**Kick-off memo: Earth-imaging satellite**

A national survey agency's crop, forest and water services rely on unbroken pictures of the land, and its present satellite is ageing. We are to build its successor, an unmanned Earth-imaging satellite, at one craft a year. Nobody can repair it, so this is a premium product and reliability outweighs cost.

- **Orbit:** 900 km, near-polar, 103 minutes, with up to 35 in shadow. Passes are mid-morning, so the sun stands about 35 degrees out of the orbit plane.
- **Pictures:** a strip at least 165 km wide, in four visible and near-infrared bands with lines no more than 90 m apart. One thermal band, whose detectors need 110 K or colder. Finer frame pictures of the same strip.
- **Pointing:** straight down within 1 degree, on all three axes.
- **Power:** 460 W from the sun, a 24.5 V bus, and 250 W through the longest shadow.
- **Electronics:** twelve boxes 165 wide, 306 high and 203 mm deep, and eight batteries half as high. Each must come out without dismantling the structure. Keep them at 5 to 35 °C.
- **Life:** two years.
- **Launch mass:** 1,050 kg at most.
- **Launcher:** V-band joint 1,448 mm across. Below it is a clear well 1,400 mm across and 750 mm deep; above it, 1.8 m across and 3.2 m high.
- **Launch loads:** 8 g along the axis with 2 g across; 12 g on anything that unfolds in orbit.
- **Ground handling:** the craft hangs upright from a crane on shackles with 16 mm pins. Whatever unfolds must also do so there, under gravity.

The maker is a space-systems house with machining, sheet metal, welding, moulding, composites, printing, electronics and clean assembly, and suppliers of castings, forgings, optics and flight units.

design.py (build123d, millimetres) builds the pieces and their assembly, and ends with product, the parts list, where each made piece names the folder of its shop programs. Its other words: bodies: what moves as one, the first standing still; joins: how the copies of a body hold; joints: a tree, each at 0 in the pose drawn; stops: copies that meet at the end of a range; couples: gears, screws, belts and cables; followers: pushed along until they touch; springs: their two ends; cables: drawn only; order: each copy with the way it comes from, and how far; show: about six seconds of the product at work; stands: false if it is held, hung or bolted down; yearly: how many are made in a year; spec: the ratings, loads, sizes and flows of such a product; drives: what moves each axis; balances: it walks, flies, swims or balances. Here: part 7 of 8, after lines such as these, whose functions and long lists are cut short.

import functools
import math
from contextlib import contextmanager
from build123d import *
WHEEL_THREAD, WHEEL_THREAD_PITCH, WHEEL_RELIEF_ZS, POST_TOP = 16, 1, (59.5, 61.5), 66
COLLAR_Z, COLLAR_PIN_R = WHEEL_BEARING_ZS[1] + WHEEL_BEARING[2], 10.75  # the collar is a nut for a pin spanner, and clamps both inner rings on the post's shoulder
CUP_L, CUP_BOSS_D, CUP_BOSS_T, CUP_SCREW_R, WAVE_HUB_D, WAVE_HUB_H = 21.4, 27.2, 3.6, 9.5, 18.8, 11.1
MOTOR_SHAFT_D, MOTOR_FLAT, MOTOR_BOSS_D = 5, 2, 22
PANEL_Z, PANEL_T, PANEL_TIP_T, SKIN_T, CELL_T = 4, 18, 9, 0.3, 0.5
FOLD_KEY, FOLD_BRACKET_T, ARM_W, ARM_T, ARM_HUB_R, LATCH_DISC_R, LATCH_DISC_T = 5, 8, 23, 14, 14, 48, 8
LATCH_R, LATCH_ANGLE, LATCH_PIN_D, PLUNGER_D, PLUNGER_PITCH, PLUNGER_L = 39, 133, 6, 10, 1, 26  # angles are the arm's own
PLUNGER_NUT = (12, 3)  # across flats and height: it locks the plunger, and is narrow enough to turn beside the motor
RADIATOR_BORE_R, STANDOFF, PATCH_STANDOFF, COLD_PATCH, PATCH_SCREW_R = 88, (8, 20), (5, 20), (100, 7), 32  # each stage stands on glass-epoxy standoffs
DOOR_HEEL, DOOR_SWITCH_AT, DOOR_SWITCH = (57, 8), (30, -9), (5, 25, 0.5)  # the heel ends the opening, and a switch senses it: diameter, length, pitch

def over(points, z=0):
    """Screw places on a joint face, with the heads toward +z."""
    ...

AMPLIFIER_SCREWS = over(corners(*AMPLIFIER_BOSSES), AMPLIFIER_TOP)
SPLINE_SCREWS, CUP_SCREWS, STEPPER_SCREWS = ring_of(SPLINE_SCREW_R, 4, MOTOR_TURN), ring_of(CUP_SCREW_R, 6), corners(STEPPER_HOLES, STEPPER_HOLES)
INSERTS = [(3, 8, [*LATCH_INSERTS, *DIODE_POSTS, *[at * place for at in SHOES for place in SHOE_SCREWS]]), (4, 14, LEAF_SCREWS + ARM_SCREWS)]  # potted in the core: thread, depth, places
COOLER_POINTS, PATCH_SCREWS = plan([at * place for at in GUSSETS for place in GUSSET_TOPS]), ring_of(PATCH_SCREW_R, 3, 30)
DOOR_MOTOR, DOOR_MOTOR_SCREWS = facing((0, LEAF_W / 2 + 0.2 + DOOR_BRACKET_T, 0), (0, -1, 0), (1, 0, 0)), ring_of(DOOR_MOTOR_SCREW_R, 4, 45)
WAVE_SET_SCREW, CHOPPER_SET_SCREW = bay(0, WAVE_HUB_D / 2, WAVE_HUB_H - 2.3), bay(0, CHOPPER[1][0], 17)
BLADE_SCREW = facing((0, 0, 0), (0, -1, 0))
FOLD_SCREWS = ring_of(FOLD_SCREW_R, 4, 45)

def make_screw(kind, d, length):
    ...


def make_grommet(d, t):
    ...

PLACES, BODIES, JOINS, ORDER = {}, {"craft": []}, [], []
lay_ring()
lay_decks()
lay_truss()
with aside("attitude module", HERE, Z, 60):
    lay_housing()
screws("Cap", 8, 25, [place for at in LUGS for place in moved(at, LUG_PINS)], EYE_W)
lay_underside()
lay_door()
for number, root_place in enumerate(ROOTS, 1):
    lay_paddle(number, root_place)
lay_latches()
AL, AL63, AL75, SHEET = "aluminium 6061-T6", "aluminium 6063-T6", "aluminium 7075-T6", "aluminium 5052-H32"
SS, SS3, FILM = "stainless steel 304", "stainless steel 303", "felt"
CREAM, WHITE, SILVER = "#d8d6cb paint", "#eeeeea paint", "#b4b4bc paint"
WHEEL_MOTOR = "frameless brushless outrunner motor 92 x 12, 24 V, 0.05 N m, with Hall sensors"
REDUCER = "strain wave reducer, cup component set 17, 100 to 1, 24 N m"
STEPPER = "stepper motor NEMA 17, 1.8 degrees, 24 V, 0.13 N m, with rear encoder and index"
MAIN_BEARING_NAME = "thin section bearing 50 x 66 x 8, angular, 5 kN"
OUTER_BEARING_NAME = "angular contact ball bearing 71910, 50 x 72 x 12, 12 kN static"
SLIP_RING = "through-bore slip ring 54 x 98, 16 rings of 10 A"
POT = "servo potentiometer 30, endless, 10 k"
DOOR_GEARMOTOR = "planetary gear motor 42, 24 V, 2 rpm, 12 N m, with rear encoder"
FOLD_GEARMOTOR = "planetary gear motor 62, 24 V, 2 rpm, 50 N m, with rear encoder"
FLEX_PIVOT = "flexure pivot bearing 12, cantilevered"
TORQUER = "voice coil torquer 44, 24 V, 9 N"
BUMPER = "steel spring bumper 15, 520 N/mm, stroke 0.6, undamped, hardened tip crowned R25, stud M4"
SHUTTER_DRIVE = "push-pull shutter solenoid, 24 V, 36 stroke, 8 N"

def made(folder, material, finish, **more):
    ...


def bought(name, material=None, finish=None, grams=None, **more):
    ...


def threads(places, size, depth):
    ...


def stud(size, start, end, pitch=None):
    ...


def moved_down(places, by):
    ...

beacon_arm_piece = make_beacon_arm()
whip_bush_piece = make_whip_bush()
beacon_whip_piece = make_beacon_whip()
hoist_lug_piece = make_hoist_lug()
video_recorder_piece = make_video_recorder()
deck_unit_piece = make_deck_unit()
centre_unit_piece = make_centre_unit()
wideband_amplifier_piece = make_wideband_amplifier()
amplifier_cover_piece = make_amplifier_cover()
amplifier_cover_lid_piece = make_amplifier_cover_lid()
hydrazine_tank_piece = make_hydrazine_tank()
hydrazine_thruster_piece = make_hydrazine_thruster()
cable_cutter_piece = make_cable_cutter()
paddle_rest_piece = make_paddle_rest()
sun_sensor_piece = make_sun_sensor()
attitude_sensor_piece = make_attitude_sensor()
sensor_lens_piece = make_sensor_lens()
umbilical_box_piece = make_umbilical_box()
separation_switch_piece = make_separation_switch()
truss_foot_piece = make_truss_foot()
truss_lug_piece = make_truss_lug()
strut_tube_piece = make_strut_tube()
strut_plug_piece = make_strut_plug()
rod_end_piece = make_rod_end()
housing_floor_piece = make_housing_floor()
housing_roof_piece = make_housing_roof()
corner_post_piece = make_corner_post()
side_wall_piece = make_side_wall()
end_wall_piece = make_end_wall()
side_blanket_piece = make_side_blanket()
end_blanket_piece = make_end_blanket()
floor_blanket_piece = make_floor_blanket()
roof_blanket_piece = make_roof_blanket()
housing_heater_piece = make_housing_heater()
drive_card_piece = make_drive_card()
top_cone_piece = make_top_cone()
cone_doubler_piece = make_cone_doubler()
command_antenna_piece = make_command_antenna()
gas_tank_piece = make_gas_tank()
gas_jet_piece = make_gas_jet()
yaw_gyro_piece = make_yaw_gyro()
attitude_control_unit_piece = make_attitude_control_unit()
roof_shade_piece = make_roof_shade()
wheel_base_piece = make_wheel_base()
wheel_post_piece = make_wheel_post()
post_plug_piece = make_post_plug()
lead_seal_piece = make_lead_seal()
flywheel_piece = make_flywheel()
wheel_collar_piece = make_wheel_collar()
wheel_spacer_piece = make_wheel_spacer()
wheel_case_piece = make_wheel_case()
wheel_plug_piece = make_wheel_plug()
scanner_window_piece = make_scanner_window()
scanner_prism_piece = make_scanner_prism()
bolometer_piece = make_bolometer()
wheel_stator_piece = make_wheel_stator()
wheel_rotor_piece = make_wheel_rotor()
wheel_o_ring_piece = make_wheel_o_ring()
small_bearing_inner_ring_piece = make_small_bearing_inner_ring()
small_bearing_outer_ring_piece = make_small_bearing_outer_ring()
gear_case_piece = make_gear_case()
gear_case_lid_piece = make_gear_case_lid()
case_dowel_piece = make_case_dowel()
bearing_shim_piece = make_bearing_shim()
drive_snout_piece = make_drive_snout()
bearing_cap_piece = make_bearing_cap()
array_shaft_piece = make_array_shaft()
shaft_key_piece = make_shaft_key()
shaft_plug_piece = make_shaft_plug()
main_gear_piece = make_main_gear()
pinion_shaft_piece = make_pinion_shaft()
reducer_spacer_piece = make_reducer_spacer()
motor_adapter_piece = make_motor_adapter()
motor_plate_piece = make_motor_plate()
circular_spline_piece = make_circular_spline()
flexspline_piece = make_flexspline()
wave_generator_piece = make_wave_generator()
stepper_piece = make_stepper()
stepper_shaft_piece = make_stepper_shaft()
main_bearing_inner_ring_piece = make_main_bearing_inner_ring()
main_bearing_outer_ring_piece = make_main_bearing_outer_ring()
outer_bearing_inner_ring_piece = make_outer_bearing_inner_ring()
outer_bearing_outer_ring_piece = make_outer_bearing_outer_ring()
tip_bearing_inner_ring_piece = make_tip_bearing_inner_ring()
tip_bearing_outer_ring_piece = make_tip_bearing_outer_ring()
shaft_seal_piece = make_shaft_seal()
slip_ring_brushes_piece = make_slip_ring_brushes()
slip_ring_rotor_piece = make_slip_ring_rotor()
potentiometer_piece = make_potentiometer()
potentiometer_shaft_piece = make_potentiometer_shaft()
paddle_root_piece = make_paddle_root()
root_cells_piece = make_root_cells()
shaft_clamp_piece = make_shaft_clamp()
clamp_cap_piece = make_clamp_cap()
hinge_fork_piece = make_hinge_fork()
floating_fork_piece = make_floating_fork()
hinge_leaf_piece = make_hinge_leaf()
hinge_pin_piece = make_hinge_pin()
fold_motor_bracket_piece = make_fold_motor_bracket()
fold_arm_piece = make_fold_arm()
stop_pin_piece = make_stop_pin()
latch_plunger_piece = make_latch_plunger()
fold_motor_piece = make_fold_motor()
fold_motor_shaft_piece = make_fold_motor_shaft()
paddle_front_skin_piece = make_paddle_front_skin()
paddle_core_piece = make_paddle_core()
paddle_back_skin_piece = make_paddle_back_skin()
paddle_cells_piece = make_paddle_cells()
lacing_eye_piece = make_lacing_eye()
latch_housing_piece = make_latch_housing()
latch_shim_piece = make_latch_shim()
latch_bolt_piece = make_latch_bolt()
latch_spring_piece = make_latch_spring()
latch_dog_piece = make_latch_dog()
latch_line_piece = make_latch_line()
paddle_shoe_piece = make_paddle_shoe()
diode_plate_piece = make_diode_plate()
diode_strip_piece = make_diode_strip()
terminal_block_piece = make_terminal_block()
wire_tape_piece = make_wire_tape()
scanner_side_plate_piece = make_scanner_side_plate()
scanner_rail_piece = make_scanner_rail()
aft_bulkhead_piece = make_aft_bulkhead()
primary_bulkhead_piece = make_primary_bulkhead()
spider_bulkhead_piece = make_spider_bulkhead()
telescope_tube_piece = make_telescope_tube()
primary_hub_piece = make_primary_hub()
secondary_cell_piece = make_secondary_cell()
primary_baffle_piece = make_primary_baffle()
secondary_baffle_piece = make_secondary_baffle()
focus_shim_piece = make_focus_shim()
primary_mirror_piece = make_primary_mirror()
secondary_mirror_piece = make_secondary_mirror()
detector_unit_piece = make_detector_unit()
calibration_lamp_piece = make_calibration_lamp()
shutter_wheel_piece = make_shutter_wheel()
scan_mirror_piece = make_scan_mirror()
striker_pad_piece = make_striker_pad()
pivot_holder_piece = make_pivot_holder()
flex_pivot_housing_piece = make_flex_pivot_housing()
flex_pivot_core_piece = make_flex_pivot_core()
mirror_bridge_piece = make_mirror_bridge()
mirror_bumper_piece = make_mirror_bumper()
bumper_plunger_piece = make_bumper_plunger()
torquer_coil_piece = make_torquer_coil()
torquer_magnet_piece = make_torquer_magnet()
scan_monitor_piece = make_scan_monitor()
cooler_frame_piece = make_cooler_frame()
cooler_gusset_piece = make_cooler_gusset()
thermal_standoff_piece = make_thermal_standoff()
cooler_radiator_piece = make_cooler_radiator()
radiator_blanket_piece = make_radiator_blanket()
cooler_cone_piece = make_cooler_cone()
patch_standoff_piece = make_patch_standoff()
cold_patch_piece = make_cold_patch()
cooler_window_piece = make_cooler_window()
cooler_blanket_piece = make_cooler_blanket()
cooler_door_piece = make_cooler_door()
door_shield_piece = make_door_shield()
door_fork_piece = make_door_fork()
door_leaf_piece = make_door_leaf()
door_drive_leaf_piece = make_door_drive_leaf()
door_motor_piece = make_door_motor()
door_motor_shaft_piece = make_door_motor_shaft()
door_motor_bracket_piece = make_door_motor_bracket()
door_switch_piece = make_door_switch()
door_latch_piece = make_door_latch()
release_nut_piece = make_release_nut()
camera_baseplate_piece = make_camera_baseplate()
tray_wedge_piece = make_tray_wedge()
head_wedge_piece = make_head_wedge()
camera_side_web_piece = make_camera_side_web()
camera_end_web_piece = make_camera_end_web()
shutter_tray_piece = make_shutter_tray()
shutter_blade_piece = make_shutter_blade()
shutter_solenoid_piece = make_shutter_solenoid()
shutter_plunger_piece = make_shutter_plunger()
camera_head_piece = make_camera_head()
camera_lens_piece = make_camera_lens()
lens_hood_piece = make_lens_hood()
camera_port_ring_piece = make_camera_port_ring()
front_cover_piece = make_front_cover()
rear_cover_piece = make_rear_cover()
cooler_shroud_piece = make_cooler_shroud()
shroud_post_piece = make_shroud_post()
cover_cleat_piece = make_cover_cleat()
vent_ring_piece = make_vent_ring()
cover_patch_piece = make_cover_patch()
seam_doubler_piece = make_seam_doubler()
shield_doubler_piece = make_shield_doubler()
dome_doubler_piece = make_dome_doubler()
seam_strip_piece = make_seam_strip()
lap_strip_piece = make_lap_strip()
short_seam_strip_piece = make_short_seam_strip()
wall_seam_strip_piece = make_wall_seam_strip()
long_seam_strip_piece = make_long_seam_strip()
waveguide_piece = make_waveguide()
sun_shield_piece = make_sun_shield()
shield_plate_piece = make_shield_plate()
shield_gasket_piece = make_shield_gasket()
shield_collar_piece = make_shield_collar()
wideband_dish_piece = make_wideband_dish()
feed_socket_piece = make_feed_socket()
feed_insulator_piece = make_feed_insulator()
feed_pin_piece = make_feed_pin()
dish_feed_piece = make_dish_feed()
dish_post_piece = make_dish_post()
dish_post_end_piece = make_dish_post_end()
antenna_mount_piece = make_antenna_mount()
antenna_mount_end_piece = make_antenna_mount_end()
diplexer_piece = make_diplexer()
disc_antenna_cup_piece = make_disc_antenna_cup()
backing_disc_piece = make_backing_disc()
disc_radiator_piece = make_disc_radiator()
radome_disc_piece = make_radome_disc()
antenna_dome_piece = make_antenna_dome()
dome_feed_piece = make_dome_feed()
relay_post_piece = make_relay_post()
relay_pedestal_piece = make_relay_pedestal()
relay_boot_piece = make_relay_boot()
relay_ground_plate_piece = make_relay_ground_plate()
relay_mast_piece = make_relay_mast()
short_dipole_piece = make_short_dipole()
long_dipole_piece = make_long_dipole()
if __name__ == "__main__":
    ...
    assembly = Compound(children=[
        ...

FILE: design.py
        *[at * beacon_arm_piece for at in PLACES["Beacon arm"]],  # Beacon arm
        *[at * whip_bush_piece for at in PLACES["Whip bush"]],  # Whip bush
        *[at * beacon_whip_piece for at in PLACES["Beacon whip"]],  # Beacon whip
        *[at * hoist_lug_piece for at in PLACES["Hoist lug"]],  # Hoist lug
        *[at * video_recorder_piece for at in PLACES["Video recorder"]],  # Video recorder
        *[at * deck_unit_piece for at in PLACES["Switching unit"]],  # Switching unit
        *[at * deck_unit_piece for at in PLACES["Telemetry recorder"]],  # Telemetry recorder
        *[at * deck_unit_piece for at in PLACES["Relay receiver"]],  # Relay receiver
        *[at * centre_unit_piece for at in PLACES["Camera electronics"]],  # Camera electronics
        *[at * centre_unit_piece for at in PLACES["Scanner multiplexer"]],  # Scanner multiplexer
        *[at * wideband_amplifier_piece for at in PLACES["Wideband amplifier"]],  # Wideband amplifier
        *[at * amplifier_cover_piece for at in PLACES["Amplifier cover"]],  # Amplifier cover
        *[at * amplifier_cover_lid_piece for at in PLACES["Amplifier cover lid"]],  # Amplifier cover lid
        *[at * hydrazine_tank_piece for at in PLACES["Hydrazine tank"]],  # Hydrazine tank
        *[at * hydrazine_thruster_piece for at in PLACES["Hydrazine thruster"]],  # Hydrazine thruster
        *[at * cable_cutter_piece for at in PLACES["Cable cutter"]],  # Cable cutter
        *[at * paddle_rest_piece for at in PLACES["Paddle rest"]],  # Paddle rest
        *[at * sun_sensor_piece for at in PLACES["Sun sensor"]],  # Sun sensor
        *[at * attitude_sensor_piece for at in PLACES["Attitude sensor"]],  # Attitude sensor
        *[at * sensor_lens_piece for at in PLACES["Sensor lens"]],  # Sensor lens
        *[at * umbilical_box_piece for at in PLACES["Umbilical box"]],  # Umbilical box
        *[at * separation_switch_piece for at in PLACES["Separation switch"]],  # Separation switch
        *[at * truss_foot_piece for at in PLACES["Truss foot"]],  # Truss foot
        *[at * truss_lug_piece for at in PLACES["Truss lug"]],  # Truss lug
        *[at * strut_tube_piece for at in PLACES["Strut tube"]],  # Strut tube
        *[at * strut_plug_piece for at in PLACES["Strut plug"]],  # Strut plug
        *[at * rod_end_piece for at in PLACES["Rod end"]],  # Rod end
        *[at * housing_floor_piece for at in PLACES["Housing floor"]],  # Housing floor
        *[at * housing_roof_piece for at in PLACES["Housing roof"]],  # Housing roof
        *[at * corner_post_piece for at in PLACES["Corner post"]],  # Corner post
        *[at * side_wall_piece for at in PLACES["Side wall"]],  # Side wall
        *[at * end_wall_piece for at in PLACES["End wall"]],  # End wall
        *[at * side_blanket_piece for at in PLACES["Side blanket"]],  # Side blanket
        *[at * end_blanket_piece for at in PLACES["End blanket"]],  # End blanket
        *[at * floor_blanket_piece for at in PLACES["Floor blanket"]],  # Floor blanket
        *[at * roof_blanket_piece for at in PLACES["Roof blanket"]],  # Roof blanket
        *[at * housing_heater_piece for at in PLACES["Housing heater"]],  # Housing heater
        *[at * drive_card_piece for at in PLACES["Drive card"]],  # Drive card
        *[at * top_cone_piece for at in PLACES["Top cone"]],  # Top cone
        *[at * cone_doubler_piece for at in PLACES["Cone doubler"]],  # Cone doubler
        *[at * command_antenna_piece for at in PLACES["Command antenna"]],  # Command antenna
        *[at * gas_tank_piece for at in PLACES["Gas tank"]],  # Gas tank
        *[at * gas_jet_piece for at in PLACES["Gas jet"]],  # Gas jet
        *[at * yaw_gyro_piece for at in PLACES["Yaw gyro"]],  # Yaw gyro
        *[at * attitude_control_unit_piece for at in PLACES["Attitude control unit"]],  # Attitude control unit
        *[at * roof_shade_piece for at in PLACES["Roof shade"]],  # Roof shade
        *[at * wheel_base_piece for at in PLACES["Wheel base"]],  # Wheel base
        *[at * wheel_post_piece for at in PLACES["Wheel post"]],  # Wheel post
        *[at * post_plug_piece for at in PLACES["Post plug"]],  # Post plug
        *[at * lead_seal_piece for at in PLACES["Lead seal"]],  # Lead seal
        *[at * flywheel_piece for at in PLACES["Flywheel"]],  # Flywheel
        *[at * wheel_collar_piece for at in PLACES["Wheel collar"]],  # Wheel collar
        *[at * wheel_spacer_piece for at in PLACES["Wheel spacer"]],  # Wheel spacer
        *[at * wheel_case_piece for at in PLACES["Wheel case"]],  # Wheel case
        *[at * wheel_plug_piece for at in PLACES["Wheel plug"]],  # Wheel plug
        *[at * scanner_window_piece for at in PLACES["Scanner window"]],  # Scanner window
        *[at * scanner_prism_piece for at in PLACES["Scanner prism"]],  # Scanner prism
        *[at * bolometer_piece for at in PLACES["Bolometer"]],  # Bolometer
        *[at * wheel_stator_piece for at in PLACES["Wheel stator"]],  # Wheel stator
        *[at * wheel_rotor_piece for at in PLACES["Wheel rotor"]],  # Wheel rotor
        *[at * wheel_o_ring_piece for at in PLACES["Wheel O-ring"]],  # Wheel O-ring
        *[at * small_bearing_inner_ring_piece for at in PLACES["Small bearing inner ring"]],  # Small bearing inner ring
        *[at * small_bearing_outer_ring_piece for at in PLACES["Small bearing outer ring"]],  # Small bearing outer ring
        *[at * gear_case_piece for at in PLACES["Gear case"]],  # Gear case
        *[at * gear_case_lid_piece for at in PLACES["Gear case lid"]],  # Gear case lid
        *[at * case_dowel_piece for at in PLACES["Case dowel"]],  # Case dowel
        *[at * bearing_shim_piece for at in PLACES["Bearing shim"]],  # Bearing shim
        *[at * drive_snout_piece for at in PLACES["Drive snout"]],  # Drive snout
        *[at * bearing_cap_piece for at in PLACES["Bearing cap"]],  # Bearing cap
        *[at * array_shaft_piece for at in PLACES["Array shaft"]],  # Array shaft
        *[at * shaft_key_piece for at in PLACES["Shaft key"]],  # Shaft key
        *[at * shaft_plug_piece for at in PLACES["Shaft plug"]],  # Shaft plug
        *[at * main_gear_piece for at in PLACES["Main gear"]],  # Main gear
        *[at * pinion_shaft_piece for at in PLACES["Pinion shaft"]],  # Pinion shaft
        *[at * reducer_spacer_piece for at in PLACES["Reducer spacer"]],  # Reducer spacer
        *[at * motor_adapter_piece for at in PLACES["Motor adapter"]],  # Motor adapter
        *[at * motor_plate_piece for at in PLACES["Motor plate"]],  # Motor plate
        *[at * circular_spline_piece for at in PLACES["Circular spline"]],  # Circular spline
        *[at * flexspline_piece for at in PLACES["Flexspline"]],  # Flexspline
        *[at * wave_generator_piece for at in PLACES["Wave generator"]],  # Wave generator
        *[at * stepper_piece for at in PLACES["Stepper"]],  # Stepper
        *[at * stepper_shaft_piece for at in PLACES["Stepper shaft"]],  # Stepper shaft
        *[at * main_bearing_inner_ring_piece for at in PLACES["Main bearing inner ring"]],  # Main bearing inner ring
        *[at * main_bearing_outer_ring_piece for at in PLACES["Main bearing outer ring"]],  # Main bearing outer ring
        *[at * outer_bearing_inner_ring_piece for at in PLACES["Outer bearing inner ring"]],  # Outer bearing inner ring
        *[at * outer_bearing_outer_ring_piece for at in PLACES["Outer bearing outer ring"]],  # Outer bearing outer ring
        *[at * tip_bearing_inner_ring_piece for at in PLACES["Tip bearing inner ring"]],  # Tip bearing inner ring
        *[at * tip_bearing_outer_ring_piece for at in PLACES["Tip bearing outer ring"]],  # Tip bearing outer ring
        *[at * shaft_seal_piece for at in PLACES["Shaft seal"]],  # Shaft seal
        *[at * slip_ring_brushes_piece for at in PLACES["Slip ring brushes"]],  # Slip ring brushes
        *[at * slip_ring_rotor_piece for at in PLACES["Slip ring rotor"]],  # Slip ring rotor
        *[at * potentiometer_piece for at in PLACES["Potentiometer"]],  # Potentiometer
        *[at * potentiometer_shaft_piece for at in PLACES["Potentiometer shaft"]],  # Potentiometer shaft
        *[at * paddle_root_piece for at in PLACES["Paddle root"]],  # Paddle root
        *[at * root_cells_piece for at in PLACES["Root cells"]],  # Root cells
        *[at * shaft_clamp_piece for at in PLACES["Shaft clamp"]],  # Shaft clamp
        *[at * clamp_cap_piece for at in PLACES["Clamp cap"]],  # Clamp cap
        *[at * hinge_fork_piece for at in PLACES["Hinge fork"]],  # Hinge fork
        *[at * floating_fork_piece for at in PLACES["Floating fork"]],  # Floating fork
        *[at * hinge_leaf_piece for at in PLACES["Hinge leaf"]],  # Hinge leaf
        *[at * hinge_pin_piece for at in PLACES["Hinge pin"]],  # Hinge pin
        *[at * fold_motor_bracket_piece for at in PLACES["Fold motor bracket"]],  # Fold motor bracket
        *[at * fold_arm_piece for at in PLACES["Fold arm"]],  # Fold arm
        *[at * stop_pin_piece for at in PLACES["Stop pin"]],  # Stop pin
        *[at * latch_plunger_piece for at in PLACES["Latch plunger"]],  # Latch plunger
        *[at * fold_motor_piece for at in PLACES["Fold motor"]],  # Fold motor
        *[at * fold_motor_shaft_piece for at in PLACES["Fold motor shaft"]],  # Fold motor shaft
        *[at * paddle_front_skin_piece for at in PLACES["Paddle front skin"]],  # Paddle front skin
        *[at * paddle_core_piece for at in PLACES["Paddle core"]],  # Paddle core
        *[at * paddle_back_skin_piece for at in PLACES["Paddle back skin"]],  # Paddle back skin
        *[at * paddle_cells_piece for at in PLACES["Paddle cells"]],  # Paddle cells
        *[at * lacing_eye_piece for at in PLACES["Lacing eye"]],  # Lacing eye
        *[at * latch_housing_piece for at in PLACES["Latch housing"]],  # Latch housing
        *[at * latch_shim_piece for at in PLACES["Latch shim"]],  # Latch shim
        *[at * latch_bolt_piece for at in PLACES["Latch bolt"]],  # Latch bolt
        *[at * latch_spring_piece for at in PLACES["Latch spring"]],  # Latch spring
        *[at * latch_dog_piece for at in PLACES["Latch dog"]],  # Latch dog
        *[at * latch_line_piece for at in PLACES["Latch line"]],  # Latch line
        *[at * paddle_shoe_piece for at in PLACES["Paddle shoe"]],  # Paddle shoe
        *[at * diode_plate_piece for at in PLACES["Diode plate"]],  # Diode plate
        *[at * diode_strip_piece for at in PLACES["Diode strip"]],  # Diode strip
        *[at * terminal_block_piece for at in PLACES["Terminal block"]],  # Terminal block
        *[at * wire_tape_piece for at in PLACES["Wire tape"]],  # Wire tape
        *[at * scanner_side_plate_piece for at in PLACES["Scanner side plate"]],  # Scanner side plate
        *[at * scanner_rail_piece for at in PLACES["Scanner rail"]],  # Scanner rail
        *[at * aft_bulkhead_piece for at in PLACES["Aft bulkhead"]],  # Aft bulkhead
        *[at * primary_bulkhead_piece for at in PLACES["Primary bulkhead"]],  # Primary bulkhead
        *[at * spider_bulkhead_piece for at in PLACES["Spider bulkhead"]],  # Spider bulkhead
        *[at * telescope_tube_piece for at in PLACES["Telescope tube"]],  # Telescope tube
        *[at * primary_hub_piece for at in PLACES["Primary hub"]],  # Primary hub
        *[at * secondary_cell_piece for at in PLACES["Secondary cell"]],  # Secondary cell
        *[at * primary_baffle_piece for at in PLACES["Primary baffle"]],  # Primary baffle
        *[at * secondary_baffle_piece for at in PLACES["Secondary baffle"]],  # Secondary baffle
        *[at * focus_shim_piece for at in PLACES["Focus shim"]],  # Focus shim
        *[at * primary_mirror_piece for at in PLACES["Primary mirror"]],  # Primary mirror
        *[at * secondary_mirror_piece for at in PLACES["Secondary mirror"]],  # Secondary mirror
        *[at * detector_unit_piece for at in PLACES["Detector unit"]],  # Detector unit
        *[at * calibration_lamp_piece for at in PLACES["Calibration lamp"]],  # Calibration lamp
        *[at * shutter_wheel_piece for at in PLACES["Shutter wheel"]],  # Shutter wheel
        *[at * scan_mirror_piece for at in PLACES["Scan mirror"]],  # Scan mirror
        *[at * striker_pad_piece for at in PLACES["Striker pad"]],  # Striker pad
        *[at * pivot_holder_piece for at in PLACES["Pivot holder"]],  # Pivot holder
        *[at * flex_pivot_housing_piece for at in PLACES["Flex pivot housing"]],  # Flex pivot housing
        *[at * flex_pivot_core_piece for at in PLACES["Flex pivot core"]],  # Flex pivot core
        *[at * mirror_bridge_piece for at in PLACES["Mirror bridge"]],  # Mirror bridge
        *[at * mirror_bumper_piece for at in PLACES["Mirror bumper"]],  # Mirror bumper
        *[at * bumper_plunger_piece for at in PLACES["Bumper plunger"]],  # Bumper plunger
        *[at * torquer_coil_piece for at in PLACES["Torquer coil"]],  # Torquer coil
        *[at * torquer_magnet_piece for at in PLACES["Torquer magnet"]],  # Torquer magnet
        *[at * scan_monitor_piece for at in PLACES["Scan monitor"]],  # Scan monitor
        *[at * cooler_frame_piece for at in PLACES["Cooler frame"]],  # Cooler frame
        *[at * cooler_gusset_piece for at in PLACES["Cooler gusset"]],  # Cooler gusset
        *[at * thermal_standoff_piece for at in PLACES["Thermal standoff"]],  # Thermal standoff
        *[at * cooler_radiator_piece for at in PLACES["Cooler radiator"]],  # Cooler radiator
        *[at * radiator_blanket_piece for at in PLACES["Radiator blanket"]],  # Radiator blanket
        *[at * cooler_cone_piece for at in PLACES["Cooler cone"]],  # Cooler cone
        *[at * patch_standoff_piece for at in PLACES["Patch standoff"]],  # Patch standoff
        *[at * cold_patch_piece for at in PLACES["Cold patch"]],  # Cold patch
        *[at * cooler_window_piece for at in PLACES["Cooler window"]],  # Cooler window
        *[at * cooler_blanket_piece for at in PLACES["Cooler blanket"]],  # Cooler blanket
        *[at * cooler_door_piece for at in PLACES["Cooler door"]],  # Cooler door
        *[at * door_shield_piece for at in PLACES["Door shield"]],  # Door shield
        *[at * door_fork_piece for at in PLACES["Door fork"]],  # Door fork
        *[at * door_leaf_piece for at in PLACES["Door leaf"]],  # Door leaf
        *[at * door_drive_leaf_piece for at in PLACES["Door drive leaf"]],  # Door drive leaf
        *[at * door_motor_piece for at in PLACES["Door motor"]],  # Door motor
        *[at * door_motor_shaft_piece for at in PLACES["Door motor shaft"]],  # Door motor shaft
        *[at * door_motor_bracket_piece for at in PLACES["Door motor bracket"]],  # Door motor bracket
        *[at * door_switch_piece for at in PLACES["Door switch"]],  # Door switch
        *[at * door_latch_piece for at in PLACES["Door latch"]],  # Door latch
        *[at * release_nut_piece for at in PLACES["Release nut"]],  # Release nut
        *[at * camera_baseplate_piece for at in PLACES["Camera baseplate"]],  # Camera baseplate
        *[at * tray_wedge_piece for at in PLACES["Tray wedge"]],  # Tray wedge
        *[at * head_wedge_piece for at in PLACES["Head wedge"]],  # Head wedge
        *[at * camera_side_web_piece for at in PLACES["Camera side web"]],  # Camera side web
        *[at * camera_end_web_piece for at in PLACES["Camera end web"]],  # Camera end web
        *[at * shutter_tray_piece for at in PLACES["Shutter tray"]],  # Shutter tray
        *[at * shutter_blade_piece for at in PLACES["Shutter blade"]],  # Shutter blade
        *[at * shutter_solenoid_piece for at in PLACES["Shutter solenoid"]],  # Shutter solenoid
        *[at * shutter_plunger_piece for at in PLACES["Shutter plunger"]],  # Shutter plunger
        *[at * camera_head_piece for at in PLACES["Camera head"]],  # Camera head
        *[at * camera_lens_piece for at in PLACES["Camera lens"]],  # Camera lens
        *[at * lens_hood_piece for at in PLACES["Lens hood"]],  # Lens hood
        *[at * camera_port_ring_piece for at in PLACES["Camera port ring"]],  # Camera port ring
        *[at * front_cover_piece for at in PLACES["Front cover"]],  # Front cover
        *[at * rear_cover_piece for at in PLACES["Rear cover"]],  # Rear cover
        *[at * cooler_shroud_piece for at in PLACES["Cooler shroud"]],  # Cooler shroud
        *[at * shroud_post_piece for at in PLACES["Shroud post"]],  # Shroud post
        *[at * cover_cleat_piece for at in PLACES["Cover cleat"]],  # Cover cleat
        *[at * vent_ring_piece for at in PLACES["Vent ring"]],  # Vent ring
        *[at * cover_patch_piece for at in PLACES["Cover patch"]],  # Cover patch
        *[at * seam_doubler_piece for at in PLACES["Seam doubler"]],  # Seam doubler
        *[at * shield_doubler_piece for at in PLACES["Shield doubler"]],  # Shield doubler
        *[at * dome_doubler_piece for at in PLACES["Dome doubler"]],  # Dome doubler
        *[at * seam_strip_piece for at in PLACES["Seam strip"]],  # Seam strip
        *[at * lap_strip_piece for at in PLACES["Lap strip"]],  # Lap strip
        *[at * short_seam_strip_piece for at in PLACES["Short seam strip"]],  # Short seam strip
        *[at * wall_seam_strip_piece for at in PLACES["Wall seam strip"]],  # Wall seam strip
        *[at * long_seam_strip_piece for at in PLACES["Long seam strip"]],  # Long seam strip
        *[at * waveguide_piece for at in PLACES["Waveguide"]],  # Waveguide
        *[at * sun_shield_piece for at in PLACES["Sun shield"]],  # Sun shield
        *[at * shield_plate_piece for at in PLACES["Shield plate"]],  # Shield plate
        *[at * shield_gasket_piece for at in PLACES["Shield gasket"]],  # Shield gasket
        *[at * shield_collar_piece for at in PLACES["Shield collar"]],  # Shield collar
        *[at * wideband_dish_piece for at in PLACES["Wideband dish"]],  # Wideband dish
        *[at * feed_socket_piece for at in PLACES["Feed socket"]],  # Feed socket
        *[at * feed_insulator_piece for at in PLACES["Feed insulator"]],  # Feed insulator
        *[at * feed_pin_piece for at in PLACES["Feed pin"]],  # Feed pin
        *[at * dish_feed_piece for at in PLACES["Dish feed"]],  # Dish feed
        *[at * dish_post_piece for at in PLACES["Dish post"]],  # Dish post
        *[at * dish_post_end_piece for at in PLACES["Dish post end"]],  # Dish post end
        *[at * antenna_mount_piece for at in PLACES["Antenna mount"]],  # Antenna mount
        *[at * antenna_mount_end_piece for at in PLACES["Antenna mount end"]],  # Antenna mount end
        *[at * diplexer_piece for at in PLACES["Diplexer"]],  # Diplexer
        *[at * disc_antenna_cup_piece for at in PLACES["Disc antenna cup"]],  # Disc antenna cup
        *[at * backing_disc_piece for at in PLACES["Backing disc"]],  # Backing disc
        *[at * disc_radiator_piece for at in PLACES["Disc radiator"]],  # Disc radiator
        *[at * radome_disc_piece for at in PLACES["Radome disc"]],  # Radome disc
        *[at * antenna_dome_piece for at in PLACES["Antenna dome"]],  # Antenna dome
        *[at * dome_feed_piece for at in PLACES["Dome feed"]],  # Dome feed
        *[at * relay_post_piece for at in PLACES["Relay post"]],  # Relay post
        *[at * relay_pedestal_piece for at in PLACES["Relay pedestal"]],  # Relay pedestal
        *[at * relay_boot_piece for at in PLACES["Relay boot"]],  # Relay boot
        *[at * relay_ground_plate_piece for at in PLACES["Relay ground plate"]],  # Relay ground plate
        *[at * relay_mast_piece for at in PLACES["Relay mast"]],  # Relay mast
        *[at * short_dipole_piece for at in PLACES["Short dipole"]],  # Short dipole
        *[at * long_dipole_piece for at in PLACES["Long dipole"]],  # Long dipole
        *[at * make_screw("Button", 3, 6) for at in PLACES["Button screw M3x6"]],  # Button screw M3x6
        *[at * make_screw("Button", 3, 8) for at in PLACES["Button screw M3x8"]],  # Button screw M3x8
        *[at * make_screw("Button", 3, 10) for at in PLACES["Button screw M3x10"]],  # Button screw M3x10
        *[at * make_screw("Button", 3, 12) for at in PLACES["Button screw M3x12"]],  # Button screw M3x12
        *[at * make_screw("Button", 3, 16) for at in PLACES["Button screw M3x16"]],  # Button screw M3x16
        *[at * make_screw("Button", 4, 10) for at in PLACES["Button screw M4x10"]],  # Button screw M4x10
        *[at * make_screw("Button", 4, 12) for at in PLACES["Button screw M4x12"]],  # Button screw M4x12
        *[at * make_screw("Button", 4, 16) for at in PLACES["Button screw M4x16"]],  # Button screw M4x16
        *[at * make_screw("Button", 4, 20) for at in PLACES["Button screw M4x20"]],  # Button screw M4x20
        *[at * make_screw("Button", 4, 25) for at in PLACES["Button screw M4x25"]],  # Button screw M4x25
        *[at * make_screw("Button", 5, 8) for at in PLACES["Button screw M5x8"]],  # Button screw M5x8
        *[at * make_screw("Button", 5, 12) for at in PLACES["Button screw M5x12"]],  # Button screw M5x12
        *[at * make_screw("Cap", 3, 6) for at in PLACES["Cap screw M3x6"]],  # Cap screw M3x6
        *[at * make_screw("Cap", 3, 8) for at in PLACES["Cap screw M3x8"]],  # Cap screw M3x8
        *[at * make_screw("Cap", 3, 10) for at in PLACES["Cap screw M3x10"]],  # Cap screw M3x10
        *[at * make_screw("Cap", 3, 14) for at in PLACES["Cap screw M3x14"]],  # Cap screw M3x14
        *[at * make_screw("Cap", 3, 16) for at in PLACES["Cap screw M3x16"]],  # Cap screw M3x16
        *[at * make_screw("Cap", 3, 30) for at in PLACES["Cap screw M3x30"]],  # Cap screw M3x30
        *[at * make_screw("Cap", 3, 55) for at in PLACES["Cap screw M3x55"]],  # Cap screw M3x55
        *[at * make_screw("Cap", 4, 12) for at in PLACES["Cap screw M4x12"]],  # Cap screw M4x12
        *[at * make_screw("Cap", 4, 16) for at in PLACES["Cap screw M4x16"]],  # Cap screw M4x16
        *[at * make_screw("Cap", 4, 20) for at in PLACES["Cap screw M4x20"]],  # Cap screw M4x20
        *[at * make_screw("Cap", 4, 40) for at in PLACES["Cap screw M4x40"]],  # Cap screw M4x40
        *[at * make_screw("Cap", 5, 12) for at in PLACES["Cap screw M5x12"]],  # Cap screw M5x12
        *[at * make_screw("Cap", 5, 20) for at in PLACES["Cap screw M5x20"]],  # Cap screw M5x20
        *[at * make_screw("Cap", 5, 25) for at in PLACES["Cap screw M5x25"]],  # Cap screw M5x25
        *[at * make_screw("Cap", 5, 35) for at in PLACES["Cap screw M5x35"]],  # Cap screw M5x35
        *[at * make_screw("Cap", 5, 45) for at in PLACES["Cap screw M5x45"]],  # Cap screw M5x45
        *[at * make_screw("Cap", 6, 12) for at in PLACES["Cap screw M6x12"]],  # Cap screw M6x12
        *[at * make_screw("Cap", 6, 16) for at in PLACES["Cap screw M6x16"]],  # Cap screw M6x16
        *[at * make_screw("Cap", 6, 20) for at in PLACES["Cap screw M6x20"]],  # Cap screw M6x20
        *[at * make_screw("Cap", 6, 25) for at in PLACES["Cap screw M6x25"]],  # Cap screw M6x25
        *[at * make_screw("Cap", 6, 45) for at in PLACES["Cap screw M6x45"]],  # Cap screw M6x45

        *[at * make_screw("Cap", 8, 25) for at in PLACES["Cap screw M8x25"]],  # Cap screw M8x25
        *[at * make_screw("Cap", 8, 60) for at in PLACES["Cap screw M8x60"]],  # Cap screw M8x60
        *[at * make_screw("Countersunk", 3, 8) for at in PLACES["Countersunk screw M3x8"]],  # Countersunk screw M3x8
        *[at * make_screw("Countersunk", 3, 10) for at in PLACES["Countersunk screw M3x10"]],  # Countersunk screw M3x10
        *[at * make_screw("Countersunk", 4, 12) for at in PLACES["Countersunk screw M4x12"]],  # Countersunk screw M4x12
        *[at * make_screw("Countersunk", 4, 20) for at in PLACES["Countersunk screw M4x20"]],  # Countersunk screw M4x20
        *[at * make_screw("Countersunk", 5, 16) for at in PLACES["Countersunk screw M5x16"]],  # Countersunk screw M5x16
        *[at * make_screw("Countersunk", 5, 20) for at in PLACES["Countersunk screw M5x20"]],  # Countersunk screw M5x20
        *[at * make_screw("Countersunk", 5, 25) for at in PLACES["Countersunk screw M5x25"]],  # Countersunk screw M5x25
        *[at * make_screw("Countersunk", 6, 20) for at in PLACES["Countersunk screw M6x20"]],  # Countersunk screw M6x20
        *[at * make_screw("Countersunk", 6, 25) for at in PLACES["Countersunk screw M6x25"]],  # Countersunk screw M6x25
        *[at * make_screw("Countersunk", 6, 40) for at in PLACES["Countersunk screw M6x40"]],  # Countersunk screw M6x40
        *[at * make_screw("Set", 3, 5) for at in PLACES["Set screw M3x5"]],  # Set screw M3x5
        *[at * make_screw("Set", 4, 6) for at in PLACES["Set screw M4x6"]],  # Set screw M4x6
        *[at * make_screw("Set", 4, 8) for at in PLACES["Set screw M4x8"]],  # Set screw M4x8
        *[at * make_screw("Tapping", 2.9, 6.5) for at in PLACES["Tapping screw 2.9x6.5"]],  # Tapping screw 2.9x6.5
        *[at * make_screw("Tapping", 2.9, 9.5) for at in PLACES["Tapping screw 2.9x9.5"]],  # Tapping screw 2.9x9.5
        *[at * make_grommet(12, 6) for at in PLACES["Grommet 12x6"]],  # Grommet 12x6
        *[at * make_grommet(14, 6) for at in PLACES["Grommet 14x6"]],  # Grommet 14x6
        *[at * make_grommet(14, 8) for at in PLACES["Grommet 14x8"]],  # Grommet 14x8
        *[at * make_grommet(18, 3) for at in PLACES["Grommet 18x3"]],  # Grommet 18x3
        *[at * make_grommet(18, 8) for at in PLACES["Grommet 18x8"]],  # Grommet 18x8
        *[at * make_grommet(18, 10) for at in PLACES["Grommet 18x10"]],  # Grommet 18x10
        *[at * make_grommet(18, 12) for at in PLACES["Grommet 18x12"]],  # Grommet 18x12
        *[at * make_grommet(26, 10) for at in PLACES["Grommet 26x10"]],  # Grommet 26x10
        *[at * make_grommet(48, 8) for at in PLACES["Grommet 48x8"]],  # Grommet 48x8
    ])

product = {
    "name": "Earth-imaging satellite",
    "yearly": 1,
    "pieces": {
        "Spacer": bought("round spacer M3 x 8, bore 3.2, outside 6, aluminium", "aluminium", "aluminium", 0.5),
        "Jam nut": bought("ISO4035 M8"),
        "Latch nut": bought("ISO4035 M6"),
        "Feed nut": bought("ISO4035 M10x0.75"),
        "Switch nut": bought("ISO4035 M5x0.5"),
        "Plunger nut": bought("panel nut M10 x 1, 12 across flats, 3 high", "stainless steel", "stainless steel", 1.4,
                              threads=[{"male": False, "d": PLUNGER_D, "pitch": PLUNGER_PITCH, "from": [0, 0, 0], "to": [0, 0, PLUNGER_NUT[1]]}]),
        "Large washer": bought("large washer ISO7093 M4, 4.3 x 12 x 1, stainless", "stainless steel", "stainless steel", 0.8),
        "Thermal washer": bought("glass-epoxy insulating washer 4.3 x 12 x 4", "glass-epoxy", "#c8c8b4 plastic", 0.7),
        "Locating dowel": bought("ISO2338 6x16"),
        "Diamond pin": bought("diamond locating pin 6 x 16, plain shank, lands 1 wide", "hardened steel", "steel", 3),
        "Rest dowel": bought("ISO2338 6x16"),
        "Lower deck": made("lower_deck", AL, CREAM),
        "Upper deck": made("upper_deck", AL, CREAM),
        "Deck blanket": made("deck_blanket", FILM, "#d8d6cb felt"),
        "Separation ring": made("separation_ring", AL, "#5d5a58 anodised aluminium"),
        "Separator": made("separator", AL63, CREAM),
        "Hoist separator": made("hoist_separator", AL63, CREAM),
        "Crossbeam": made("crossbeam", AL, "aluminium"),
        "Battery module": bought("nickel-cadmium battery module, 23 cells, 28 V, 4.5 Ah, with charge control", "magnesium case", "black paint", 6900),
        "Radio unit": bought("S-band and VHF radio unit, 24.5 V, full bay", "aluminium case", "white paint", 11000),
        "Data unit": bought("command, clock and telemetry unit, 24.5 V, full bay", "aluminium case", "white paint", 11500),
        "Payload electronics unit": bought("recorder and camera electronics unit, 24.5 V, full bay", "aluminium case", "white paint", 13000),
        "Module sleeve": made("module_sleeve", AL63, "black anodised aluminium"),
        "Module face": made("module_face", AL, "polished aluminium"),
        "Module back": made("module_back", AL, "aluminium"),
        "Regulator card": made("regulator_card", "FR4", "green"),
        "Wedge lock": bought("wedge lock card clamp 5 x 5 x 180, five wedges, M2.5 screw", "aluminium", "black anodised aluminium", 12),
        "Port plate": made("port_plate", AL, CREAM),
        "Test socket cap": bought("dust cap 22 of a test socket", "PA6", "black plastic", 2),
        "Louver rail": made("louver_rail", AL, "#6b5a34 hard anodised aluminium"),
        "Louver rail cover": made("louver_rail_cover", SHEET, "aluminium"),
        "Louver top rail": made("louver_top_rail", AL, "#6b5a34 hard anodised aluminium"),
        "Louver blade": made("louver_blade", AL63, "#dde3e8 polished aluminium"),
        "Louver axle": made("louver_axle", SS, "stainless steel"),
        "Bimetal spiral": bought("bimetal spiral spring 16 x 4, strip 0.15 x 570, 90 degrees from 15 to 25 C", "spring steel bimetal strip", "brass", 0.6, flexible=True),
        "Low skirt panel": made("low_skirt_panel", SHEET, WHITE),
        "Tall skirt panel": made("tall_skirt_panel", SHEET, "#d9dad6 paint"),
        "Slotted skirt panel": made("slotted_skirt_panel", SHEET, WHITE),
        "Ported skirt panel": made("ported_skirt_panel", SHEET, "#d9dad6 paint"),
        "Screened skirt panel": made("screened_skirt_panel", SHEET, "#d9dad6 paint"),
        "Skirt screen": bought("woven wire screen 230 x 162, mesh 1", "aluminium", "#b4b6ae aluminium", 20),
        "Blanket hood": made("blanket_hood", "PA12", WHITE),
        "Louver guard": made("louver_guard", SHEET, "#e6e8e8 paint"),
        "Guard stay": made("guard_stay", AL, "aluminium"),
        "Shield stay": made("shield_stay", AL, "aluminium"),
        "Test cell shield": made("test_cell_shield", SHEET, WHITE),
        "Test cell panel": bought("solar test cell panel 96 x 96, nine cells", "silicon on aluminium", "#1a1f3a glass", 40),
        "Beacon pad": made("beacon_pad", AL, "aluminium"),
        "Beacon arm": made("beacon_arm", AL, WHITE),
        "Whip bush": bought("flanged insulating bush 8 x 12 x 12, nylon", "PA6", "white plastic", 1),
        "Beacon whip": made("beacon_whip", AL, WHITE),
        "Hoist lug": made("hoist_lug", AL75, WHITE),
        "Video recorder": bought("wideband video tape recorder, sealed, 30 minutes, 24.5 V", "magnesium case", "black paint", 34000),
        "Switching unit": bought("command integrator and power switching unit with fuses and latching relays, blanketed, 24.5 V 20 A", "aluminium case", "white paint", 8500),
        "Telemetry recorder": bought("narrowband tape recorder, sealed, blanketed, 24.5 V", "aluminium case", "white paint", 7500),
        "Relay receiver": bought("data collection receiver pair, 401 MHz, blanketed, 24.5 V", "aluminium case", "white paint", 6500),
        "Camera electronics": bought("electronics of two cameras with controller and shutter drivers, 24.5 V 120 W", "aluminium case", "black paint", 12500),
        "Scanner multiplexer": bought("scanner multiplexer, 15 Mbit/s, with line filter, 24.5 V", "aluminium case", "black paint", 9000),
        "Wideband amplifier": bought("wideband module with two 20 W travelling-wave tubes, 24.5 V", "aluminium case", "black paint", 19000, threads=threads(AMPLIFIER_SCREWS, 4, 12)),
        "Amplifier cover": made("amplifier_cover", AL, WHITE),
        "Amplifier cover lid": made("amplifier_cover_lid", AL, WHITE),
        "Hydrazine tank": bought("titanium diaphragm tank 420, filled with 30 kg of hydrazine, blanketed, with latch valve and 24 V 6 W tank and line heaters with thermostat and thermal fuse", "titanium", "titanium", 37000),
        "Hydrazine thruster": bought("hydrazine thruster 4.4 N with catalyst bed and 24 V valve", "nickel alloy", "#8a4a30 paint", 450),
        "Cable cutter": bought("pyrotechnic cable cutter with two cartridges and a tensioning anchor", "stainless steel", "stainless steel", 250),
        "Paddle rest": made("paddle_rest", AL, "#70747c hard anodised aluminium"),
        "Sun sensor": bought("digital sun aspect sensor on its foot, with green ground cover", "aluminium case", "#2f5222 paint", 600),
        "Attitude sensor": bought("infrared attitude measurement sensor, 24.5 V", "aluminium case", "polished aluminium", 2400),
        "Sensor lens": bought("coated germanium lens 40", "germanium", "#b8860b glass", 25),
        "Umbilical box": bought("launcher umbilical socket box, blanketed", "aluminium case", "#a89f88 paint", 900),
        "Separation switch": bought("sealed separation switch, 4 poles, 28 V 5 A", "stainless case", "#4a2c18 paint", 250),
        "Truss foot": made("truss_foot", AL, "aluminium"),
        "Truss lug": made("truss_lug", AL, "aluminium"),
        "Strut tube": made("strut_tube", AL, "#aebccb anodised aluminium"),
        "Strut plug": made("strut_plug", AL, "#aebccb anodised aluminium"),
        "Rod end": bought("aircraft rod end with swaged ball, stud M8, bore 8", "steel", "zinc steel", 35, threads=stud(8, [0, 16, 0], [0, 42, 0])),
        "Housing floor": made("housing_floor", AL, "#8d9096 paint"),
        "Housing roof": made("housing_roof", AL, WHITE),
        "Corner post": made("corner_post", AL63, WHITE),
        "Side wall": made("side_wall", AL, WHITE),
        "End wall": made("end_wall", AL, WHITE),
        "Side blanket": made("side_blanket", FILM, "#eeeeea felt"),
        "End blanket": made("end_blanket", FILM, "#eeeeea felt"),
        "Floor blanket": made("floor_blanket", FILM, "#8d9096 felt"),
        "Roof blanket": made("roof_blanket", FILM, "#eeeeea felt"),
        "Housing heater": bought("polyimide film heater 100 x 80, 24 V 20 W, with 15 C thermostat and thermal fuse", "polyimide", "#b8720f plastic", 15),
        "Drive card": made("drive_card", "FR4", "green"),
        "Top cone": made("top_cone", SHEET, WHITE),
        "Cone doubler": made("cone_doubler", SHEET, "aluminium"),
        "Command antenna": bought("conical spiral VHF command antenna", "copper on glass fibre", "white paint", 600),
        "Gas tank": bought("titanium cold gas tank 210, filled with Freon, with regulator", "titanium", "titanium", 9000),
        "Gas jet": bought("cold gas jet with 24 V solenoid valve", "stainless steel", "stainless steel", 200),
        "Yaw gyro": bought("rate-integrating yaw gyro package, 24.5 V", "aluminium case", "black paint", 4200),
        "Attitude control unit": bought("attitude control logic unit with jet drivers, 24.5 V 30 W", "aluminium case", "black paint", 5200),
        "Roof shade": made("roof_shade", "PA12", WHITE),
        "Wheel base": made("wheel_base", AL, "aluminium"),
        "Wheel post": made("wheel_post", SS3, "stainless steel", threads=stud(WHEEL_THREAD, [0, 0, WHEEL_RELIEF_ZS[1]], [0, 0, POST_TOP], WHEEL_THREAD_PITCH)),
        "Post plug": made("post_plug", AL, "aluminium"),
        "Lead seal": bought("potted lead-through 8 x 6 on a 4 mm lead, gas-tight", "epoxy", "black plastic", 0.5),
        "Flywheel": made("flywheel", SS3, "stainless steel"),
        "Wheel collar": made("wheel_collar", SS3, "stainless steel", threads=[{"male": False, "d": WHEEL_THREAD, "pitch": WHEEL_THREAD_PITCH, "from": [0, 0, COLLAR_Z], "to": [0, 0, POST_TOP]}]),
        "Wheel spacer": made("wheel_spacer", SS3, "stainless steel"),
        "Wheel case": made("wheel_case", AL, "aluminium"),
        "Wheel plug": made("wheel_plug", AL, "aluminium"),
        "Scanner window": bought("germanium window 40 x 3", "germanium", "dark grey glass", 20),
        "Scanner prism": bought("germanium wedge prism 36, 12 degrees, with lens face", "germanium", "dark grey glass", 35),
        "Bolometer": bought("immersed thermistor bolometer 10", "steel can", "gold", 5),
        "Wheel stator": bought(WHEEL_MOTOR, "laminated steel and copper", "copper", 330),
        "Wheel rotor": bought(WHEEL_MOTOR, "steel ring with magnets", "nickel", 130),
        "Wheel O-ring": bought("ORING 144.4x2.4"),
        "Small bearing inner ring": bought("BEARING 6804"),
        "Small bearing outer ring": bought("BEARING 6804"),
        "Gear case": made("gear_case", AL, "aluminium"),
        "Gear case lid": made("gear_case_lid", AL, "aluminium"),
        "Case dowel": bought("ISO2338 4x12"),
        "Bearing shim": bought("laminated shim ring 72.2 x 96 x 0.5 with six holes, peels in leaves of 0.025", "stainless steel", "stainless steel", 12),
        "Drive snout": made("drive_snout", AL, "aluminium"),
        "Bearing cap": made("bearing_cap", AL, "aluminium"),
        "Array shaft": made("array_shaft", SS3, "stainless steel"),
        "Shaft key": bought("parallel key DIN6885 A 8 x 5 x 20, steel C45", "steel C45", "steel", 6),
        "Shaft plug": made("shaft_plug", AL, "aluminium"),
        "Main gear": made("main_gear", AL75, "#55524a hard anodised aluminium"),
        "Pinion shaft": made("pinion_shaft", "alloy steel 42CrMo4", "steel"),
        "Reducer spacer": made("reducer_spacer", AL, "aluminium"),
        "Motor adapter": made("motor_adapter", AL, "aluminium"),
        "Motor plate": made("motor_plate", AL, "aluminium"),
        "Circular spline": bought(REDUCER, "cast iron", "grey steel", 75),
        "Flexspline": bought(REDUCER, "alloy steel", "bright steel", 30),
        "Wave generator": bought(REDUCER, "bearing steel", "bright steel", 45, threads=threads([WAVE_SET_SCREW], 3, (WAVE_HUB_D - MOTOR_SHAFT_D) / 2)),
        "Stepper": bought(STEPPER, "steel and copper", "black paint", 290, threads=threads(over(STEPPER_SCREWS), 3, 4.5)),
        "Stepper shaft": bought(STEPPER, "stainless steel 303", "ground steel", 5),
        "Main bearing inner ring": bought(MAIN_BEARING_NAME, "bearing steel", "ground steel", 25),
        "Main bearing outer ring": bought(MAIN_BEARING_NAME, "bearing steel", "ground steel", 37),
        "Outer bearing inner ring": bought(OUTER_BEARING_NAME, "bearing steel", "ground steel", 50),
        "Outer bearing outer ring": bought(OUTER_BEARING_NAME, "bearing steel", "ground steel", 80),
        "Tip bearing inner ring": bought("BEARING 6900"),
        "Tip bearing outer ring": bought("BEARING 6900"),
        "Shaft seal": bought("rotary shaft seal 50 x 62 x 7, type A, fkm", "rubber FKM", "brown rubber", 12),
        "Slip ring brushes": bought(SLIP_RING, "aluminium case", "black paint", 620),
        "Slip ring rotor": bought(SLIP_RING, "gold rings on epoxy", "gold", 380),
        "Potentiometer": bought(POT, "aluminium case", "black paint", 35),
        "Potentiometer shaft": bought(POT, "stainless steel 303", "ground steel", 6),
        "Paddle root": made("paddle_root", AL, WHITE),
        "Root cells": bought("silicon solar cell blanket for the root section, with cover glasses", "silicon and glass", "#1c2560 glass", 300),
        "Shaft clamp": made("shaft_clamp", AL, "aluminium"),
        "Clamp cap": made("clamp_cap", AL, "aluminium"),
        "Hinge fork": made("hinge_fork", AL, "#70747c hard anodised aluminium"),
        "Floating fork": made("floating_fork", AL, "#70747c hard anodised aluminium"),
        "Hinge leaf": made("hinge_leaf", AL, WHITE),
        "Hinge pin": bought("ISO2338 6x36"),
        "Fold motor bracket": made("fold_motor_bracket", AL, WHITE),
        "Fold arm": made("fold_arm", AL75, "#3a3f4c hard anodised aluminium"),
        "Stop pin": bought("ISO2338 10x22"),
        "Latch plunger": bought("spring plunger M10 x 1, hardened tapered pin 6, stroke 6, with 5 V position switch", "stainless steel", "stainless steel", 22,
                                threads=stud(PLUNGER_D, [0, 0, PLUNGER_L], [0, 0, -FOLD_BRACKET_T], PLUNGER_PITCH)),
        "Fold motor": bought(FOLD_GEARMOTOR, "steel", "white paint", 1900, threads=threads(over(FOLD_SCREWS), 5, 10)),
        "Fold motor shaft": bought(FOLD_GEARMOTOR, "steel C45", "steel", 66),
        "Paddle front skin": made("paddle_front_skin", SHEET, "aluminium"),
        "Paddle core": bought("aluminium honeycomb core 17 thick, carved, with edge filler and potted inserts", "aluminium honeycomb", "#c9ced6 paint", 2300, threads=[t for size, depth, places in INSERTS for t in threads(moved_down(places, SKIN_T), size, depth)]),
        "Paddle back skin": made("paddle_back_skin", SHEET, "#eef0ea paint"),
        "Paddle cells": bought("high-efficiency silicon solar cell blanket, 125 W/m2 when new, 20 x 20 cells with cover glasses, 275 W", "silicon and glass", "#1c2560 glass", 2600),
        "Lacing eye": made("lacing_eye", AL, "#70747c hard anodised aluminium"),
        "Latch housing": made("latch_housing", AL, "#70747c hard anodised aluminium"),
        "Latch shim": made("latch_shim", AL, "#70747c hard anodised aluminium"),
        "Latch bolt": bought("clevis pin ISO2341 A 6 x 60, stainless, with dry film lubricant", "stainless steel", "stainless steel", 14),
        "Latch spring": made("latch_spring", SS, "stainless steel"),
        "Latch dog": made("latch_dog", SS3, "stainless steel"),
        "Latch line": made("latch_line", SS, "stainless steel"),
        "Paddle shoe": made("paddle_shoe", AL, "#70747c hard anodised aluminium"),
        "Diode plate": made("diode_plate", SHEET, "#eef0ea paint"),
        "Diode strip": bought("strip of blocking diodes, 12 x 3 A 100 V", "potted", "black plastic", 90),
        "Terminal block": bought("potted terminal block, 8 ways, 10 A", "silicone-potted epoxy", "#5c1a1c plastic", 35),
        "Wire tape": bought("bonded cable tape 210 x 14, with three silicone saddles", "silicone on polyimide", "#d9c4a0 rubber", 4),
        "Scanner side plate": made("scanner_side_plate", AL, "black paint"),
        "Scanner rail": made("scanner_rail", AL, "aluminium"),
        "Aft bulkhead": made("aft_bulkhead", AL, "black paint"),
        "Primary bulkhead": made("primary_bulkhead", AL, "black paint"),
        "Spider bulkhead": made("spider_bulkhead", AL, "black paint"),
        "Telescope tube": made("telescope_tube", "stainless steel 430", "black paint"),
        "Primary hub": made("primary_hub", "stainless steel 430", "stainless steel"),
        "Secondary cell": made("secondary_cell", "stainless steel 430", "stainless steel"),
        "Primary baffle": made("primary_baffle", AL, "black paint"),
        "Secondary baffle": made("secondary_baffle", AL, "black paint"),
        "Focus shim": bought("laminated shim washer 4.3 x 9 x 0.5, peels in leaves of 0.025", "stainless steel", "stainless steel", 0.2),
        "Primary mirror": bought("fused silica primary mirror 229, concave hyperboloid, silvered", "glass", "chrome", 2800),
        "Secondary mirror": bought("fused silica secondary mirror 108, convex hyperboloid, silvered", "glass", "chrome", 300),
        "Detector unit": bought("scanner focal plane unit: 24 fibres, 18 photomultipliers, 6 photodiodes, multiplexer, 24.5 V 50 W", "aluminium case", "gold", 19000),
        "Calibration lamp": bought("tungsten calibration lamp in a 12 mm holder, 24 V 1 W", "brass", "brass", 12),
        "Shutter wheel": made("shutter_wheel", AL, "aluminium"),
        "Scan mirror": made("scan_mirror", AL, "polished aluminium"),
        "Striker pad": bought("rest button 8 x 2 on a 4 x 6 shank, hardened to 60 HRC and lapped, with dry film lubricant", "bearing steel", "ground steel", 1.4),
        "Pivot holder": made("pivot_holder", AL, "aluminium"),
        "Flex pivot housing": bought(FLEX_PIVOT, "stainless spring steel", "stainless steel", 5),
        "Flex pivot core": bought(FLEX_PIVOT, "stainless spring steel", "stainless steel", 6),
        "Mirror bridge": made("mirror_bridge", AL, "black paint"),
        "Mirror bumper": bought(BUMPER, "stainless steel", "stainless steel", 15, threads=stud(4, [0, 0, 0], [0, 0, -8])),
        "Bumper plunger": bought(BUMPER, "bearing steel", "ground steel", 3),
        "Torquer coil": bought(TORQUER, "copper on steel", "copper", 110),
        "Torquer magnet": bought(TORQUER, "samarium cobalt", "nickel", 50),
        "Scan monitor": bought("optical scan monitor: diode lamp and detector, 5 V", "aluminium case", "black paint", 80),
        "Cooler frame": made("cooler_frame", AL, "polished aluminium"),
        "Cooler gusset": made("cooler_gusset", AL, "aluminium"),
        "Thermal standoff": bought("thin-walled glass-epoxy standoff 8 x 20, 0.25 mW/K, M4 stud and thread", "glass-epoxy, steel ends", "#7d8a5a plastic", 2,
                                   threads=stud(4, [0, 0, 0], [0, 0, -6]) + threads(over([(0, 0)], STANDOFF[1]), 4, 8)),
        "Cooler radiator": made("cooler_radiator", SHEET, WHITE),
        "Radiator blanket": made("radiator_blanket", FILM, "#c4c4c8 felt"),
        "Cooler cone": made("cooler_cone", SHEET, "polished aluminium"),
        "Patch standoff": bought("glass-epoxy standoff 5 x 20, wall 0.15, 0.04 mW/K, M3 stud and thread", "glass-epoxy, steel ends", "#7d8a5a plastic", 0.8,
                                 threads=stud(3, [0, 0, 0], [0, 0, -4.5]) + threads(over([(0, 0)], PATCH_STANDOFF[1]), 3, 6)),
        "Cold patch": bought("radiative cold patch 100, black in front and gilded behind, with two mercury cadmium telluride detectors for 100 K", "aluminium", "black paint", 140, threads=threads(over(PATCH_SCREWS), 3, 6)),
        "Cooler window": bought("germanium band-pass filter 20 x 2, 10.4 to 12.6 um", "germanium", "dark grey glass", 3.3),
        "Cooler blanket": made("cooler_blanket", "PC", "#b8720f gold"),
        "Cooler door": made("cooler_door", AL, "#eceee6 paint"),
        "Door shield": made("door_shield", SHEET, "polished aluminium"),
        "Door fork": made("door_fork", AL, WHITE),
        "Door leaf": made("door_leaf", AL, WHITE),
        "Door drive leaf": made("door_drive_leaf", AL, WHITE),
        "Door motor": bought(DOOR_GEARMOTOR, "steel", "#24222a paint", 760, threads=threads(over(DOOR_MOTOR_SCREWS), 4, 10)),
        "Door motor shaft": bought(DOOR_GEARMOTOR, "steel C45", "steel", 40),
        "Door motor bracket": made("door_motor_bracket", AL, "#24222a paint"),
        "Door switch": bought("inductive proximity switch M5 x 0.5, 5 V, senses aluminium at 1", "stainless steel", "stainless steel", 3, threads=stud(DOOR_SWITCH[0], [0, 0, DOOR_SWITCH[1]], [0, 0, 0], DOOR_SWITCH[2])),
        "Door latch": made("door_latch", AL, WHITE),
        "Release nut": bought("pyrotechnic release nut for an M6 bolt, 2 kN, on an M8 stud", "stainless steel", "blackened steel", 25, threads=stud(8, [0, 0, 0], [0, 0, -9])),
        "Camera baseplate": made("camera_baseplate", AL, "aluminium"),
        "Tray wedge": made("tray_wedge", AL, "black anodised aluminium"),
        "Head wedge": made("head_wedge", AL, "aluminium"),
        "Camera side web": made("camera_side_web", AL, "aluminium"),
        "Camera end web": made("camera_end_web", AL, "aluminium"),
        "Shutter tray": made("shutter_tray", AL, "black anodised aluminium"),
        "Shutter blade": made("shutter_blade", "stainless spring steel 301", "black paint"),
        "Shutter solenoid": bought(SHUTTER_DRIVE, "steel and copper", "zinc steel", 150),
        "Shutter plunger": bought(SHUTTER_DRIVE, "soft iron", "steel", 35, threads=threads([BLADE_SCREW], 3, 8)),
        "Camera head": bought("return-beam vidicon camera head, 51 mm tube with coils, erase lamps and cooler, 24.5 V", "aluminium case", "black paint", 14000),
        "Camera lens": bought("camera lens 236 mm f/2.9", "glass in aluminium", "black paint", 6500),
        "Lens hood": made("lens_hood", AL, "black paint"),
        "Camera port ring": made("camera_port_ring", AL, SILVER),
        "Front cover": made("front_cover", "PC", SILVER),
        "Rear cover": made("rear_cover", "PC", SILVER),
        "Cooler shroud": made("cooler_shroud", "PC", SILVER),
        "Shroud post": made("shroud_post", AL, "aluminium"),
        "Cover cleat": made("cover_cleat", AL, "aluminium"),
        "Vent ring": made("vent_ring", AL, "#9a9aa8 anodised aluminium"),
        "Cover patch": made("cover_patch", SHEET, SILVER),
        "Seam doubler": made("seam_doubler", SHEET, "aluminium"),
        "Shield doubler": made("shield_doubler", SHEET, "aluminium"),
        "Dome doubler": made("dome_doubler", SHEET, "aluminium"),
        "Seam strip": made("seam_strip", SHEET, "#9a9aa8 paint"),
        "Lap strip": made("lap_strip", SHEET, "#9a9aa8 paint"),
        "Short seam strip": made("short_seam_strip", SHEET, "#9a9aa8 paint"),
        "Wall seam strip": made("wall_seam_strip", SHEET, "#9a9aa8 paint"),
        "Long seam strip": made("long_seam_strip", SHEET, "#9a9aa8 paint"),
        "Waveguide": made("waveguide", AL, "#cdbfa6 paint"),
        "Sun shield": made("sun_shield", SHEET, WHITE, inside="black paint"),
        "Shield plate": made("shield_plate", SHEET, "#e3ddcb paint"),
        "Shield gasket": made("shield_gasket", "silicone", "#c8c8c4 rubber"),
        "Shield collar": made("shield_collar", SHEET, "#e3ddcb paint"),
